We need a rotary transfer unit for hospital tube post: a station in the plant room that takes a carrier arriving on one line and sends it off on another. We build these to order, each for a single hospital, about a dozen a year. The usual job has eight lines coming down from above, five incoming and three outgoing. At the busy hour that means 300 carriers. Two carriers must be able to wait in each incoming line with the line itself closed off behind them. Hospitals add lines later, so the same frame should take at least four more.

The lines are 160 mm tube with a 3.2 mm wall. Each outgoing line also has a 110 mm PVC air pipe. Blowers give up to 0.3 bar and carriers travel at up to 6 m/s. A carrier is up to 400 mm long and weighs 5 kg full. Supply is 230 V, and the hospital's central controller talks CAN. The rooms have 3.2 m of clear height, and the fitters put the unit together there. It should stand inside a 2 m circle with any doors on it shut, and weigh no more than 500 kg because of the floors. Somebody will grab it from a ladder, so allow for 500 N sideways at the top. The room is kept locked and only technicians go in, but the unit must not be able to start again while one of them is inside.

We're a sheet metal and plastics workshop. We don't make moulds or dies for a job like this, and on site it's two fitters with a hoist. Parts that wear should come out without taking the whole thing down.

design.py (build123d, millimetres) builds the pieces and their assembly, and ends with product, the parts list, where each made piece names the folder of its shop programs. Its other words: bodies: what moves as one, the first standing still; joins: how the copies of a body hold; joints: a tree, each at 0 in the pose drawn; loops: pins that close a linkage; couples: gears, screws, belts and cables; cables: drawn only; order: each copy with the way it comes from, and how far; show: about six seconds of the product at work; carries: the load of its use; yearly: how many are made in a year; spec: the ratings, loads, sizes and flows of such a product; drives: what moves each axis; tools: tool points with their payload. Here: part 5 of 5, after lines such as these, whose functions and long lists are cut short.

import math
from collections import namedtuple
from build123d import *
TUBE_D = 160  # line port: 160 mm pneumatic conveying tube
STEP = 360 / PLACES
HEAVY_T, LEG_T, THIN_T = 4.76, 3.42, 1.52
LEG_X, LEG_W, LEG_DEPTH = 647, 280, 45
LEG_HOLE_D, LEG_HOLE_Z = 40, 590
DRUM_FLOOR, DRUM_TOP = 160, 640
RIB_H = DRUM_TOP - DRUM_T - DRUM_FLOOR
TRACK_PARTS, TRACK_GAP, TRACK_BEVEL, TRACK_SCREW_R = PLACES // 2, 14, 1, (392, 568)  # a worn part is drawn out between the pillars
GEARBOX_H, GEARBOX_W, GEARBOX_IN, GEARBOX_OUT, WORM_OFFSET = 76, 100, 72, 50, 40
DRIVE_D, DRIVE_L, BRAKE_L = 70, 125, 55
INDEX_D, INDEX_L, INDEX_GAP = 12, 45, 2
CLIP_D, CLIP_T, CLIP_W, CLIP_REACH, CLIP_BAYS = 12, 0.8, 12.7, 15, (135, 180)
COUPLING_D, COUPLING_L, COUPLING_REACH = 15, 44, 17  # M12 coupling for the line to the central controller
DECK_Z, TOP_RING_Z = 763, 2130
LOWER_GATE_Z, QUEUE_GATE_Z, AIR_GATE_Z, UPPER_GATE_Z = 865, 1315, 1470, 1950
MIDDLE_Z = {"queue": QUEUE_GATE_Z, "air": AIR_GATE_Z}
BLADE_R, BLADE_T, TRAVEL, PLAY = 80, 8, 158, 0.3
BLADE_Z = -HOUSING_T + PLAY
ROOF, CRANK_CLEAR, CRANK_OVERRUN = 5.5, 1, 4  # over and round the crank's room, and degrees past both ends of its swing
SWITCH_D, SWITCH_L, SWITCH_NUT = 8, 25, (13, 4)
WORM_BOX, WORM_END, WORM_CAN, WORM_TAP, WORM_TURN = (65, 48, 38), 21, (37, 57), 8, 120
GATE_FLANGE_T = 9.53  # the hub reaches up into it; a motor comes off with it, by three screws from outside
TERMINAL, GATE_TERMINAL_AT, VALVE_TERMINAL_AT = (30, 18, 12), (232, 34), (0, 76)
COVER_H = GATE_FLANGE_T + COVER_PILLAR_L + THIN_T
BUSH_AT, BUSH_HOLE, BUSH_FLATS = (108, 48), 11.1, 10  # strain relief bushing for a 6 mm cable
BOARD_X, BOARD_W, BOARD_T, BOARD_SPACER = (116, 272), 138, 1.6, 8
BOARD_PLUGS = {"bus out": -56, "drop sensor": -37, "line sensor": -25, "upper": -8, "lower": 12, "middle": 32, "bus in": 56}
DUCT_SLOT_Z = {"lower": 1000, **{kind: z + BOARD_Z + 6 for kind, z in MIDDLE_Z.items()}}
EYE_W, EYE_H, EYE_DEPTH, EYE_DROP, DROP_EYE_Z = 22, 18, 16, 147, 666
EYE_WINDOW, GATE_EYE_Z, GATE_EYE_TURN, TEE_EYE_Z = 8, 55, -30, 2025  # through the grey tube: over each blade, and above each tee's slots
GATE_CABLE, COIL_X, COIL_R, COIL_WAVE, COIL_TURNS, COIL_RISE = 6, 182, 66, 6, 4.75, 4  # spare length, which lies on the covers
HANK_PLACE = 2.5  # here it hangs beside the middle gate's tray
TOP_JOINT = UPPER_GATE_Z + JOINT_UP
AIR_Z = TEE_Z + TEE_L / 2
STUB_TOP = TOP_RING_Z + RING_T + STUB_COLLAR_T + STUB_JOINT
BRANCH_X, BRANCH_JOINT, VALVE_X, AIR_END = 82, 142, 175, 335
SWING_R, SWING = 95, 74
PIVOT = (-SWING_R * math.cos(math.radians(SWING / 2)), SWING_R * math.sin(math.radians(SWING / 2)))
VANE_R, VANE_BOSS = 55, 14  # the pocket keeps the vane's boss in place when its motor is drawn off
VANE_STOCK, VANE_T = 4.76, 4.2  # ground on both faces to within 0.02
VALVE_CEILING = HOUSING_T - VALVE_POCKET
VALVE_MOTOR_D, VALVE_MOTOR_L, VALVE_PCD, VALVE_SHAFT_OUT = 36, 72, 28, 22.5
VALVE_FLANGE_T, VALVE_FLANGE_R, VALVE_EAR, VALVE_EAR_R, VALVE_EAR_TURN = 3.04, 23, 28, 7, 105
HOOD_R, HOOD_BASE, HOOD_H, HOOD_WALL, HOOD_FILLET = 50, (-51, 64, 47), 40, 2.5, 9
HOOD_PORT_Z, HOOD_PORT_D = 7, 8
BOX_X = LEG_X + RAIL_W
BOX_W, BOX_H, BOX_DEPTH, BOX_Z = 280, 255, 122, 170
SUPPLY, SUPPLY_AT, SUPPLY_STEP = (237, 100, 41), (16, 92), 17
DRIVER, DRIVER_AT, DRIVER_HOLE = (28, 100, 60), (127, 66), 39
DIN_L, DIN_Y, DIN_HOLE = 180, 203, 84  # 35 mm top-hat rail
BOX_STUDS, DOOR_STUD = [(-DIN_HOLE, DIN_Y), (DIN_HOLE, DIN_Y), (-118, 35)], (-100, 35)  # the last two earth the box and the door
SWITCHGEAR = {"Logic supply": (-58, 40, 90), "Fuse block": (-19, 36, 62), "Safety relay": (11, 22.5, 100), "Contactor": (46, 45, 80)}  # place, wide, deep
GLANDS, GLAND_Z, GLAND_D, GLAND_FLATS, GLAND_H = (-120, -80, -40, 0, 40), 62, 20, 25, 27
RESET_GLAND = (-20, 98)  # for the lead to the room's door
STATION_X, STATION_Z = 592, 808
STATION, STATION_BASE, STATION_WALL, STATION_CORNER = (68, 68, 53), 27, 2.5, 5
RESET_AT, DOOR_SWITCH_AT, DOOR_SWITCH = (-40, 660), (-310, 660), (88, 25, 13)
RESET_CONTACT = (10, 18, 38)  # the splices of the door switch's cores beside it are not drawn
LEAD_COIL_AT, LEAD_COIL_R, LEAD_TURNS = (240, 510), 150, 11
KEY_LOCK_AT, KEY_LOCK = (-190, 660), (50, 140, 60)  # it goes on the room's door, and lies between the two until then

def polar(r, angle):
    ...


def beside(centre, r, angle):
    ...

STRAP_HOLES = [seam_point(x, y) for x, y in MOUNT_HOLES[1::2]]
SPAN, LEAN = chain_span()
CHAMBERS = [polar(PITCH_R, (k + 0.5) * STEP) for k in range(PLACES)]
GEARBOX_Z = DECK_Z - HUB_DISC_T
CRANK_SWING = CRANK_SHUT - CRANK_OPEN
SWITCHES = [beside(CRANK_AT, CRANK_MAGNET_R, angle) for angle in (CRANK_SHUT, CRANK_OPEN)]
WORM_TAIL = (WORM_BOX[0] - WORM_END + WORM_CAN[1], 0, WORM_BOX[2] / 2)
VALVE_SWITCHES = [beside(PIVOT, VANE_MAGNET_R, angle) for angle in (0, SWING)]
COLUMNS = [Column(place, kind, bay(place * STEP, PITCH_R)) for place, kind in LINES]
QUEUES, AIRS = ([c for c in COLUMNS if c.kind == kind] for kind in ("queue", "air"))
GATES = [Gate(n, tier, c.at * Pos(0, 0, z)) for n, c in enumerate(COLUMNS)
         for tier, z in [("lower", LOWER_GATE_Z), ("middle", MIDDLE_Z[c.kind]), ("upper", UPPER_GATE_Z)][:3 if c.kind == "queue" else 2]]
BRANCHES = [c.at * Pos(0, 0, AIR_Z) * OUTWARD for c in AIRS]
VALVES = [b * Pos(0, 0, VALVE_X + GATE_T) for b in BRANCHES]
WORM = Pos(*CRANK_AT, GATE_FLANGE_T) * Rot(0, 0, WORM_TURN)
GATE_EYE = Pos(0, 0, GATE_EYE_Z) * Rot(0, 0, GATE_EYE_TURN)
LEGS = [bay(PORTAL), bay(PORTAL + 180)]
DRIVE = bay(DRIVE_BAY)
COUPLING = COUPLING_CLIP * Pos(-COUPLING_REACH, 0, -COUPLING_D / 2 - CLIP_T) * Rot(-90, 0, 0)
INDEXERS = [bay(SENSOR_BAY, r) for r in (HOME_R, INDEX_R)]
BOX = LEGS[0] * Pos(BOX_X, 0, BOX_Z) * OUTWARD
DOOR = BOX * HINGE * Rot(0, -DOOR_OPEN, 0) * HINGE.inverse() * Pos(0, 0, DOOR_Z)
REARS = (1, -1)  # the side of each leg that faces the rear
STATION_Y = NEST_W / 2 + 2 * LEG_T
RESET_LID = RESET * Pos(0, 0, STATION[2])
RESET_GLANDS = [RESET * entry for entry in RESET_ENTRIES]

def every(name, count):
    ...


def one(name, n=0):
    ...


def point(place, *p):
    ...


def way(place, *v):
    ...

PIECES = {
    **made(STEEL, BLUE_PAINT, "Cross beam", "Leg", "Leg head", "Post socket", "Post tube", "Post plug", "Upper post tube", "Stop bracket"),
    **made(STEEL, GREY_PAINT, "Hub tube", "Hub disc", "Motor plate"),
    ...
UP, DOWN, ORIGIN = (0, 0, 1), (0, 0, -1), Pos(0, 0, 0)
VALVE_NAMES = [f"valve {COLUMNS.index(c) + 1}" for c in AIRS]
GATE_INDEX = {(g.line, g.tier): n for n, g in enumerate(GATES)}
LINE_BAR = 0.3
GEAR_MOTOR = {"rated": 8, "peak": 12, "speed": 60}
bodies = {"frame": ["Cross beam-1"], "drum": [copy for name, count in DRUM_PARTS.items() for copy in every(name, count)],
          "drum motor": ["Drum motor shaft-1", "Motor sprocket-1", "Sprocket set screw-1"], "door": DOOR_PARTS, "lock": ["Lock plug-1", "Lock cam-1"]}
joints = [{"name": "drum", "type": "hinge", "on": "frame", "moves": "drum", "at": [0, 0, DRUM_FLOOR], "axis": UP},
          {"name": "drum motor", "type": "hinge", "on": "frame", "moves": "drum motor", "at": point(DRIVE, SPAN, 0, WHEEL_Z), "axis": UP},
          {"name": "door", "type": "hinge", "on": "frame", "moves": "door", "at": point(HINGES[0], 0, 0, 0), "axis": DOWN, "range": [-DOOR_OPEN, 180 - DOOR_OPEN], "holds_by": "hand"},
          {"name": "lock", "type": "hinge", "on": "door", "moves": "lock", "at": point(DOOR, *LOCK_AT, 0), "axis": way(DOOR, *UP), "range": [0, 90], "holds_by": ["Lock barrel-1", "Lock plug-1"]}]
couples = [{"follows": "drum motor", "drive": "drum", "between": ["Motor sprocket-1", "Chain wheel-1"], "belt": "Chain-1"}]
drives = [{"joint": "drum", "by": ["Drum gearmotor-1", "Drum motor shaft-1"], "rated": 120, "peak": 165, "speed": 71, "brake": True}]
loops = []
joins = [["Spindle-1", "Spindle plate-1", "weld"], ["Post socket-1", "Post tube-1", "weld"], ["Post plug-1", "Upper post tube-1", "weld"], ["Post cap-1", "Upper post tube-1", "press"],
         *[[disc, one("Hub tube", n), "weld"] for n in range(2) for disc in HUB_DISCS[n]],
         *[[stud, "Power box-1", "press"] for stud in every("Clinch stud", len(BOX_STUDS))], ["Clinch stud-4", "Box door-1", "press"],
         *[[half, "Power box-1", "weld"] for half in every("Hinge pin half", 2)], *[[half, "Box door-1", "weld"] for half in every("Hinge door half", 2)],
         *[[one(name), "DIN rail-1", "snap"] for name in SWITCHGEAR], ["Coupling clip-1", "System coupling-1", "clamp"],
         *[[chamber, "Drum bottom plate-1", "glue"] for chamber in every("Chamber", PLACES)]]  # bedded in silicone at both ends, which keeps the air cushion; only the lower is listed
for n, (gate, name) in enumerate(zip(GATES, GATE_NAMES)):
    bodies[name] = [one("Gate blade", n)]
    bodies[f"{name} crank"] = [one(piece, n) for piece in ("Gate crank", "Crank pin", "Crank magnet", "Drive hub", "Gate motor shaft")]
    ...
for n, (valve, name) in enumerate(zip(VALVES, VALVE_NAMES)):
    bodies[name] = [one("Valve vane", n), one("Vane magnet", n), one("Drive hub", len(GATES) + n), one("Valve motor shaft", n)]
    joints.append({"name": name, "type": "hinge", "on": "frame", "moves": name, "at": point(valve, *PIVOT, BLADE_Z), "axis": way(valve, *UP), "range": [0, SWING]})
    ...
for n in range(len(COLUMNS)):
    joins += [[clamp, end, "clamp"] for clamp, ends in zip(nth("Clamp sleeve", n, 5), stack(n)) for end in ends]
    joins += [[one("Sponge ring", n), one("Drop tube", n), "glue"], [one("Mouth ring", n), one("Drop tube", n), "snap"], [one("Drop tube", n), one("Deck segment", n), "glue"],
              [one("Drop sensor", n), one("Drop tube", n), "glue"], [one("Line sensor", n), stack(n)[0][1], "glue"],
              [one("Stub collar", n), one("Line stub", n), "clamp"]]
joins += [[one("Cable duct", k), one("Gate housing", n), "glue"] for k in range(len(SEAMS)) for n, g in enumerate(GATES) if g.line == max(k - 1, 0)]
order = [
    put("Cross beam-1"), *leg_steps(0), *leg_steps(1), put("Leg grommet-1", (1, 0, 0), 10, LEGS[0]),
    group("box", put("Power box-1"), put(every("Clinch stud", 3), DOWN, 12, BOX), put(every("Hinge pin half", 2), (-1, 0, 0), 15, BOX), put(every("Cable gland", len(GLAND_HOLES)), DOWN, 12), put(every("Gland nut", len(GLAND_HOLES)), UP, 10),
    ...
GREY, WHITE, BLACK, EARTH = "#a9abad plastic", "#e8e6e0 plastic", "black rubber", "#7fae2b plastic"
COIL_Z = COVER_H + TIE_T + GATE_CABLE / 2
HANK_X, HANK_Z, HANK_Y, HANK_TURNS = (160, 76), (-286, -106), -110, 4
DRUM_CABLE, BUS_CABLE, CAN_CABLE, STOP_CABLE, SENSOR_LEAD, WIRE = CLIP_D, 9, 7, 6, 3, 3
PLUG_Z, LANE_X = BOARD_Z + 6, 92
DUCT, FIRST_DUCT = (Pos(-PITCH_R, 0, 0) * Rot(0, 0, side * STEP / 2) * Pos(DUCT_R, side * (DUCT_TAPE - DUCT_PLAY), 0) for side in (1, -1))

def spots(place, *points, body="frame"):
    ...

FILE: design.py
def cable(d, finish, *runs):
    """Straight runs between corners, each rounded to its own radius or to 3.3 diameters."""
    corners = [corner for run in runs for corner in run]
    ways = [(b[1] - a[1]).normalized() for a, b in zip(corners, corners[1:])]
    through = [(corners[0][0], corners[0][1], ways[0])]
    for (body, at, radius), before, after in zip(corners[1:-1], ways, ways[1:]):
        reach = (radius or 3.3 * d) * math.tan(math.radians(before.get_angle(after)) / 2)
        for p, v in ((at - before * reach, before), (at + after * reach, after)):
            if (p - through[-1][1]).dot(v) > 0.5:
                through.append((body, p, v))
    through.append((corners[-1][0], corners[-1][1], ways[-1]))
    return {"d": d, "finish": finish, "through": [[body, [round(c, 2) for c in p], [round(c, 4) for c in v]] for body, p, v in through]}


def coil():
    """Spare length, wound down onto a cover; it ends heading inward on the duct's side."""
    quarters, corners = round(4 * COIL_TURNS), []
    for k in range(quarters):
        left = (quarters - 1 - k) / 4
        r = COIL_R + COIL_WAVE * math.cos(math.pi * left)
        x, y = polar(r * math.sqrt(2), 225 + 90 * k)
        corners.append((COIL_X + x, y, COIL_Z + COIL_RISE * left, r - COIL_WAVE))
    return corners


def hank():
    """Spare length that hangs beside a tray; it ends heading up."""
    (x0, x1), (z0, z1), corners = HANK_X, HANK_Z, []
    for k in range(4 * HANK_TURNS - 2):
        x, z = ((x0, z0), (x1, z0), (x1, z1), (x0, z1))[k % 4]
        slack = COIL_WAVE * (k // 4 % 2)
        corners.append((x + math.copysign(slack, (x0 + x1) / 2 - x), HANK_Y + 1.4 * k, z + 2 * slack, (x0 - x1) / 2 - COIL_WAVE))
    return corners


def to_plug(line, name, z=0):
    tray = GATES[GATE_INDEX[line, "middle"]].at
    return spots(tray, (LANE_X, BOARD_PLUGS[name], PLUG_Z + z), (BOARD_X[0], BOARD_PLUGS[name], PLUG_Z))


def out_of_duct(line, z):
    return spots(GATES[GATE_INDEX[line, "middle"]].at * DUCT, (0, 0, PLUG_Z + z), (0, -38, PLUG_Z + z))


def gate_cables(gate):
    g, (x, y), top, (tx, ty), tz = gate.at, BUSH_AT, COVER_H + 28, GATE_TERMINAL_AT, TERMINAL[2]
    over = GATE_FLANGE_T + WORM_BOX[2] + GATE_CABLE  # clear of the motor
    inside = spots(g, (tx + 10, ty + 4, tz), (tx + 10, ty + 4, over + 4), (x, y, over + 4), (x, y, top))
    slot, low = DUCT_SLOT_Z["lower"] - LOWER_GATE_Z, COIL_Z
    onward = {"lower": [spots(g, *coil()), spots(g * DUCT, (0, -38, low), (0, 0, slot + 14)), out_of_duct(gate.line, -4), to_plug(gate.line, "lower")],
              "middle": [spots(g, *coil(), (150, COIL_R + COIL_WAVE, low), (100, 103, low + 3), (100, 103, PLUG_Z + 20)), to_plug(gate.line, "middle", 4)],
              "upper": [spots(g * DUCT, (0, 0, top)), out_of_duct(gate.line, 8), to_plug(gate.line, "upper", 4)]}[gate.tier]
    if gate.tier == "middle" and COLUMNS[gate.line].place == HANK_PLACE:
        onward = [spots(g, (HANK_X[0], HANK_Y, low + 6), *hank(), (HANK_X[1] + COIL_WAVE, -90, PLUG_Z + 12), (LANE_X, -55, PLUG_Z + 12)), to_plug(gate.line, "middle", 4)]
    tip = SWITCH_L + 0.2 - ROOF
    leads = [cable(SENSOR_LEAD, BLACK, spots(g, (*p, tip), (*p, over - 2), (tx + side, ty - 4, over - 2), (tx + side, ty - 4, tz))) for p, side in zip(SWITCHES, (-10, 10))]
    motor = cable(4, BLACK, spots(g * WORM, WORM_TAIL, (WORM_TAIL[0] + 24, 0, WORM_TAIL[2])), spots(g, (150, 72, 32), (tx - 6, ty + 4, 32), (tx - 6, ty + 4, tz)))
    back = TUBE_D / 2 + EYE_DEPTH
    eye = cable(SENSOR_LEAD, BLACK, spots(g * GATE_EYE, (back, 0, 0), (back + 14, 0, 0)), spots(g, (212, -55, GATE_EYE_Z), (tx, ty - 4, GATE_EYE_Z), (tx, ty - 4, tz)))
    return [cable(GATE_CABLE, GREY, inside, *onward), *leads, motor, eye]


def valve_cables(v, line):
    (x, y), z, half, top, column = VALVE_TERMINAL_AT, HOOD_PORT_Z, TERMINAL[0] / 2, TERMINAL[2], COLUMNS[line].at
    tip, tail, back = 0.2 - VALVE_CEILING + SWITCH_L, VALVE_FLANGE_T + VALVE_MOTOR_L - 8, TUBE_D / 2 + EYE_DEPTH
    main = cable(GATE_CABLE, GREY, spots(v, (x + half, y, z), (106, y, z)), spots(column * DUCT, (0, 0, AIR_Z + y)), out_of_duct(line, 8), to_plug(line, "upper", 4))
    motor = cable(4, BLACK, spots(v, (PIVOT[0], PIVOT[1] + VALVE_MOTOR_D / 2 - 1, tail), (PIVOT[0], y + 18, tail), (PIVOT[0] - 16, y + 5, z), (PIVOT[0] + 6, y + 4, z),
                                  (HOOD_BASE[0] - 5, y, z), (x - half, y, z)))
    eye = cable(SENSOR_LEAD, BLACK, spots(column, (-back, 0, TEE_EYE_Z), (-back - 14, 0, TEE_EYE_Z), (-back, 55, TEE_EYE_Z), (-38, 89, TEE_EYE_Z)),
                spots(column * DUCT, (0, -5.5, TEE_EYE_Z), (0, -5.5, AIR_GATE_Z + PLUG_Z + 14), (0, -38, AIR_GATE_Z + PLUG_Z + 14)), to_plug(line, "upper", 9))
    return [main, motor, eye, *[cable(SENSOR_LEAD, BLACK, spots(v, (*p, tip), (*p, 24), (x + side, y, 24), (x + side, y, top))) for p, side in zip(VALVE_SWITCHES, (-9, 6))]]


def sensor_cables(line):
    column, back = COLUMNS[line], TUBE_D / 2 + EYE_DEPTH
    eye, plug = MIDDLE_Z[column.kind] - EYE_DROP, MIDDLE_Z[column.kind] + PLUG_Z
    side = lambda z0, z1: [(-38, -89, z0), (20, -89, z1), (60, -72, z1)]
    drop = spots(column.at, (-back, 0, DROP_EYE_Z), (-122, 0, DROP_EYE_Z), (-122, -18, plug - 8), *side(plug - 8, plug - 8))
    if column.kind == "air":
        run = spots(column.at, (back - 5, 0, eye + EYE_H / 2), (back - 5, 0, eye + 30))
    else:
        run = spots(column.at, (-back + 5, -EYE_W / 2, eye), (-back + 5, -42, eye), *side(eye, plug - 12))
    return [cable(SENSOR_LEAD, BLACK, drop, to_plug(line, "drop sensor")), cable(SENSOR_LEAD, BLACK, run, to_plug(line, "line sensor"))]


def bus_link(line):
    a, b = (GATES[GATE_INDEX[n, "middle"]].at for n in (line, line + 1))
    behind = [spots(g, (-21, 0, PLUG_Z)) for g in (a * DUCT, COLUMNS[line].at * Pos(0, 0, b.position.Z) * DUCT)][:1 if a.position.Z == b.position.Z else 2]
    ends = lambda name: [(BOARD_X[0], BOARD_PLUGS[name], PLUG_Z), (84, BOARD_PLUGS[name], PLUG_Z)]
    return cable(BUS_CABLE, GREY, spots(a, *ends("bus in")), *behind, spots(b, *ends("bus out")[::-1]))


def system_link():
    """From the last board up the first duct, and in to the coupling under the top spider."""
    tray, y, top = GATES[GATE_INDEX[0, "middle"]].at, BOARD_PLUGS["bus out"], TOP_JOINT - 25
    return cable(CAN_CABLE, GREY, spots(tray, (BOARD_X[0], y, PLUG_Z), (84, y, PLUG_Z)), spots(tray * FIRST_DUCT, (0, 40, PLUG_Z - 6), (0, 0, PLUG_Z + 6)),
                 spots(COLUMNS[0].at * FIRST_DUCT, (0, 0, top), (-120, -70, top)), spots(COUPLING, (0, 0, -70), (0, 0, -COUPLING_L / 2)))


def into_frame(gland, k, across=0):
    """From a gland down in a loop, up between box and leg, through the leg and in over the drum."""
    x, (dy, dz), gap = GLANDS[gland] + across, polar(9, 90 * k), (LEG_X + BOX_X) / 2 + 3
    sag, front, high = 60 + 12 * k, -132 - 9 * k, 690 + 9 * k
    return spots(BOX, (x, 24, GLAND_Z), (x, sag - BOX_Z, GLAND_Z, 38)) + spots(
        LEGS[0], (gap, front, sag, 38), (gap, front, 470), (BOX_X - 6, dy, LEG_HOLE_Z + dz), (610, dy, LEG_HOLE_Z + dz), (610, dy + 10, high), (570, 112, high), (420, 118, high))


def stop_cable(n):
    """From a station down the back of its leg, along the beam, and under the right foot to the box."""
    rear, y, low, x = REARS[n], STATION_Y + STATION_BASE / 2, 28 + 8 * n, GLANDS[4] + STOP_CABLE * (n - 0.5)
    down = spots(LEGS[n], (STATION_X, rear * y, STATION_Z - STATION[1] / 2 + 20), (STATION_X, rear * y, 670), (608, rear * 144, 590), (608, rear * 144, 350), (596, rear * 152, 300), (596, rear * 152, low))
    terminal = device("Safety relay", -1, 88 + 8 * n, 5)
    return cable(STOP_CABLE, BLACK, down, spots(LEGS[0], (700, 152, low)), spots(BOX, (x, low - BOX_Z, GLAND_Z), (x, 50, GLAND_Z), (x, 110, terminal[0][2]), *terminal[::-1]))


def door_cables():
    """From the safety relay under the right foot to its coil and the reset station, and on to the door switch."""
    (x, z), low, terminal, turns = RESET_GLAND, STOP_CABLE / 2, device("Safety relay", -1, 78, -4), []
    contact = lambda side: spots(RESET_LID, (0, side * RESET_CONTACT[1] / 2, 2 - RESET_CONTACT[2]))
    for k in range(4 * LEAD_TURNS + 2):
        r = LEAD_COIL_R + COIL_WAVE * math.cos(math.pi * k / 4)
        turns.append((*beside(LEAD_COIL_AT, r * math.sqrt(2), 90 * k - 45), low + k * COIL_RISE / 4, r - COIL_WAVE))
    lead = cable(STOP_CABLE, BLACK, spots(BOX, *terminal, (x, 90, z), (x, low - BOX_Z, z)), spots(LEGS[0], (560, x, low)), spots(ORIGIN, *turns, (LEAD_COIL_AT[0] - LEAD_COIL_R / 2, RESET_AT[1], turns[-1][2])),
                 spots(RESET_GLANDS[0], (0, 0, 2 * GLAND_H), (0, 0, -8)), contact(-1))
    end = DOOR_SWITCH_AT[0] + DOOR_SWITCH[0] / 2, DOOR_SWITCH_AT[1], DOOR_SWITCH[2] / 2
    near, far = ((KEY_LOCK_AT[0] + side * KEY_LOCK[0] / 2, KEY_LOCK_AT[1]) for side in (1, -1))
    return [lead, cable(STOP_CABLE, BLACK, contact(1), spots(RESET_GLANDS[1], (0, 0, -8), (0, 0, 2 * GLAND_H)), spots(ORIGIN, (*near, STATION_BASE / 2))),
            cable(STOP_CABLE, BLACK, spots(ORIGIN, (*far, end[2]), (end[0] + 20, *end[1:]), end))]


def device(name, end, z, across=0):
    """A terminal on the lower (-1) or upper (1) face of a device on the rail, and a corner in front of it."""
    x = SWITCHGEAR[name][0] + across
    return [(x, DIN_Y + end * 22.5, z), (x, DIN_Y + end * 43, z)]

def box_cables():
    face, ends = -BOX_W / 2 + THIN_T + DRIVER[0], [SUPPLY_AT[0] + side * (SUPPLY[0] - SUPPLY_STEP) / 2 for side in (-1, 1)]
    supply = lambda end, y, z: [(ends[end], y, z), (ends[end], y, THIN_T + SUPPLY[2] / 2)]
    driver = lambda y, z: [(face + 22, y, z), (face, y, z)]
    link = lambda a, b: device(*a) + device(*b)[::-1]
    tag = (BOX_STUDS[2][0], BOX_STUDS[2][1] + 10)
    loop = (STRAP_HOLES[0][0] - CLIP_REACH, DECK_Z - CLIP_D / 2 - CLIP_T)
    rear = [(*polar(loop[0] / math.cos(math.radians(STEP)), a - 90), loop[1]) for a in (CLIP_BAYS[0] - STEP, CLIP_BAYS[0] + STEP, CLIP_BAYS[1] + STEP)]
    last = GATES[GATE_INDEX[len(COLUMNS) - 1, "middle"]].at
    motor = (SPAN - WORM_OFFSET, GEARBOX_W / 2 + 6 + DRIVE_L + BRAKE_L, GEARBOX_Z - GEARBOX_H / 2)
    wires = [(6, device("Fuse block", 1, 50, -12) + [(ends[1], DIN_Y + 43, 50)] + supply(1, 120, 50)), (4, link(("Fuse block", 1, 63, -12), ("Logic supply", 1, 75, -8))),
             (WIRE, link(("Logic supply", -1, 70, 8), ("Fuse block", -1, 64, -14))),
             (5, device("Contactor", -1, 58, -12) + [(10, 75, 52)] + supply(0, 75, 52)), (5, device("Fuse block", -1, 47, 13) + [(-6, 90, 47)] + supply(0, 90, 47)),
             (5, link(("Contactor", 1, 60, -12), ("Fuse block", 1, 60, 10))), *[(4, device("Fuse block", -1, 64, across) + [(-60, y, 84)] + driver(y, 84)) for across, y in ((6, 130), (12, 122))],
             (4, device("Fuse block", -1, 64, -7) + [(-60, 140, 72)] + driver(140, 72)), (WIRE, link(("Fuse block", 1, 65), ("Safety relay", 1, 72, -5))),
             (4, link(("Safety relay", 1, 78, 5), ("Contactor", 1, 78, 10))), (WIRE, device("Safety relay", -1, 92, -5) + driver(150, 92))]
    return [
        cable(DRUM_CABLE, WHITE, spots(BOX, (GLANDS[0], DRIVER_AT[0] - DRIVER[1] / 2, GLAND_Z)), into_frame(0, 0), spots(ORIGIN, *rear), spots(DRIVE, (motor[0], motor[1] + 60, motor[2]), motor)),
        *[cable(4, WHITE, spots(BOX, (face, 100 + 4 * k, GLAND_Z), (GLANDS[1] + across, 100 + 4 * k, GLAND_Z)), into_frame(1, k, across),
                spots(p, (0, 0, 735), (0, 0, DRUM_TOP + INDEX_GAP + INDEX_L))) for k, across, p in zip((1, 3), (-2.2, 2.2), INDEXERS)],
        cable(BUS_CABLE, WHITE, spots(BOX, *device("Fuse block", -1, 56, -7), (GLANDS[2], 80, GLAND_Z)), into_frame(2, 2),
              spots(last, (-130, 118, 708 - last.position.Z), (-130, 118, PLUG_Z), (-20, 92, PLUG_Z), (38, 92, PLUG_Z), (84, BOARD_PLUGS["bus in"], PLUG_Z), (BOARD_X[0], BOARD_PLUGS["bus in"], PLUG_Z))),
        cable(8, WHITE, spots(BOX, *device("Fuse block", -1, 54, 4), (GLANDS[3], 60, GLAND_Z), (GLANDS[3], 4 - BOX_Z, GLAND_Z, 70), (GLANDS[3] + 285, 4 - BOX_Z, GLAND_Z))),
        *[cable(d, BLACK, spots(BOX, *points)) for d, points in wires], stop_cable(0), stop_cable(1),
        cable(WIRE, EARTH, spots(BOX, *device("Fuse block", -1, 47, -15), (-100, tag[1] - 15, 48), (*tag, 30), (*tag, THIN_T + 1))),
        cable(WIRE, EARTH, spots(BOX, (tag[0] + 2, tag[1], THIN_T + 1), (tag[0] + 2, tag[1], 30), (-100, tag[1], 95)), spots(DOOR, (-80, 25, -45), (DOOR_STUD[0], DOOR_STUD[1] - 10, -22), (DOOR_STUD[0], DOOR_STUD[1] - 10, -THIN_T - 1), body="door")),
    ]


cables = [*[c for gate in GATES for c in gate_cables(gate)], *[c for v, column in zip(VALVES, AIRS) for c in valve_cables(v, COLUMNS.index(column))],
          *[c for line in range(len(COLUMNS)) for c in sensor_cables(line)], *[bus_link(line) for line in range(len(COLUMNS) - 1)], system_link(), *box_cables(), *door_cables()]


def moves(names, to):
    return {name: to for name in names}


def tier(level, lines):
    return [f"{level} gate {n + 1} crank" for n in lines]


INCOMING, OUTGOING = ([n for n, c in enumerate(COLUMNS) if c.kind == kind] for kind in ("queue", "air"))
# In: a carrier sinks from gate to gate and into its chamber, braked by the air that a shut gate holds below or above it. A gate shuts when the next sensor down sees the carrier.
# Out: with the valve shut, the line's blower sucks it up through the open gates. When the tee's sensor clears, the valve lets air in there, and the gates shut.
STROKE = round(CRANK_SWING / GEAR_MOTOR["speed"], 2)  # seconds
show = [
    {"move": moves(tier("upper", INCOMING) + tier("lower", OUTGOING), CRANK_SWING), "seconds": STROKE},
    {"move": {**moves(tier("upper", INCOMING), 0), **moves(tier("middle", OUTGOING), CRANK_SWING)}, "seconds": STROKE},
    {"move": {**moves(tier("middle", INCOMING), CRANK_SWING), **moves(VALVE_NAMES, SWING)}, "seconds": STROKE},
    {"move": {"drum": 5 * STEP, **moves(tier("middle", INCOMING) + tier("lower", OUTGOING), 0)}, "seconds": STROKE},
    {"move": {**moves(tier("lower", INCOMING), CRANK_SWING), **moves(tier("middle", OUTGOING), 0)}, "seconds": STROKE},
]

product = {
    "name": "Rotary transfer unit for a 160 mm pneumatic tube system",
    "yearly": 12,
    "pieces": PIECES, "bodies": bodies, "joins": joins, "joints": joints, "loops": loops, "couples": couples, "drives": drives,
    "tools": [{"on": "Chamber-1", "at": [*CHAMBERS[0], DRUM_FLOOR + RIB_H / 2], "payload_kg": 5}],  # each of the sixteen holds one carrier
    "cables": cables, "order": order, "show": show,
    "carries": [{"on": every("Wear track", TRACK_PARTS), "newtons": 800}],  # sixteen full carriers
    "spec": {"grams": 375000, "volts": 230, "watts": 810,
             "loads": [{"in": one(name), "bar": LINE_BAR} for name in ("Gate housing", "Gate plate", "Valve housing", "Valve plate")]
             + [{"on": one(name), "newtons": round(LINE_BAR / 10 * math.pi * r ** 2), "way": way(at, *DOWN), "at": point(at, 0, 0, BLADE_Z + t)}
                for name, at, r, t in (("Gate blade", GATES[0].at, BLADE_R, BLADE_T), ("Valve vane", VALVES[0], VANE_R, VANE_T))],
             "flows": [{"of": "air", "bar": LINE_BAR, "in": point(BRANCHES[0], 0, 0, AIR_END - 10), "out": point(AIRS[0].at, 0, 0, STUB_TOP - 10),
                        "open": {VALVE_NAMES[0]: SWING}, "shut": {VALVE_NAMES[0]: 0}}]},
}
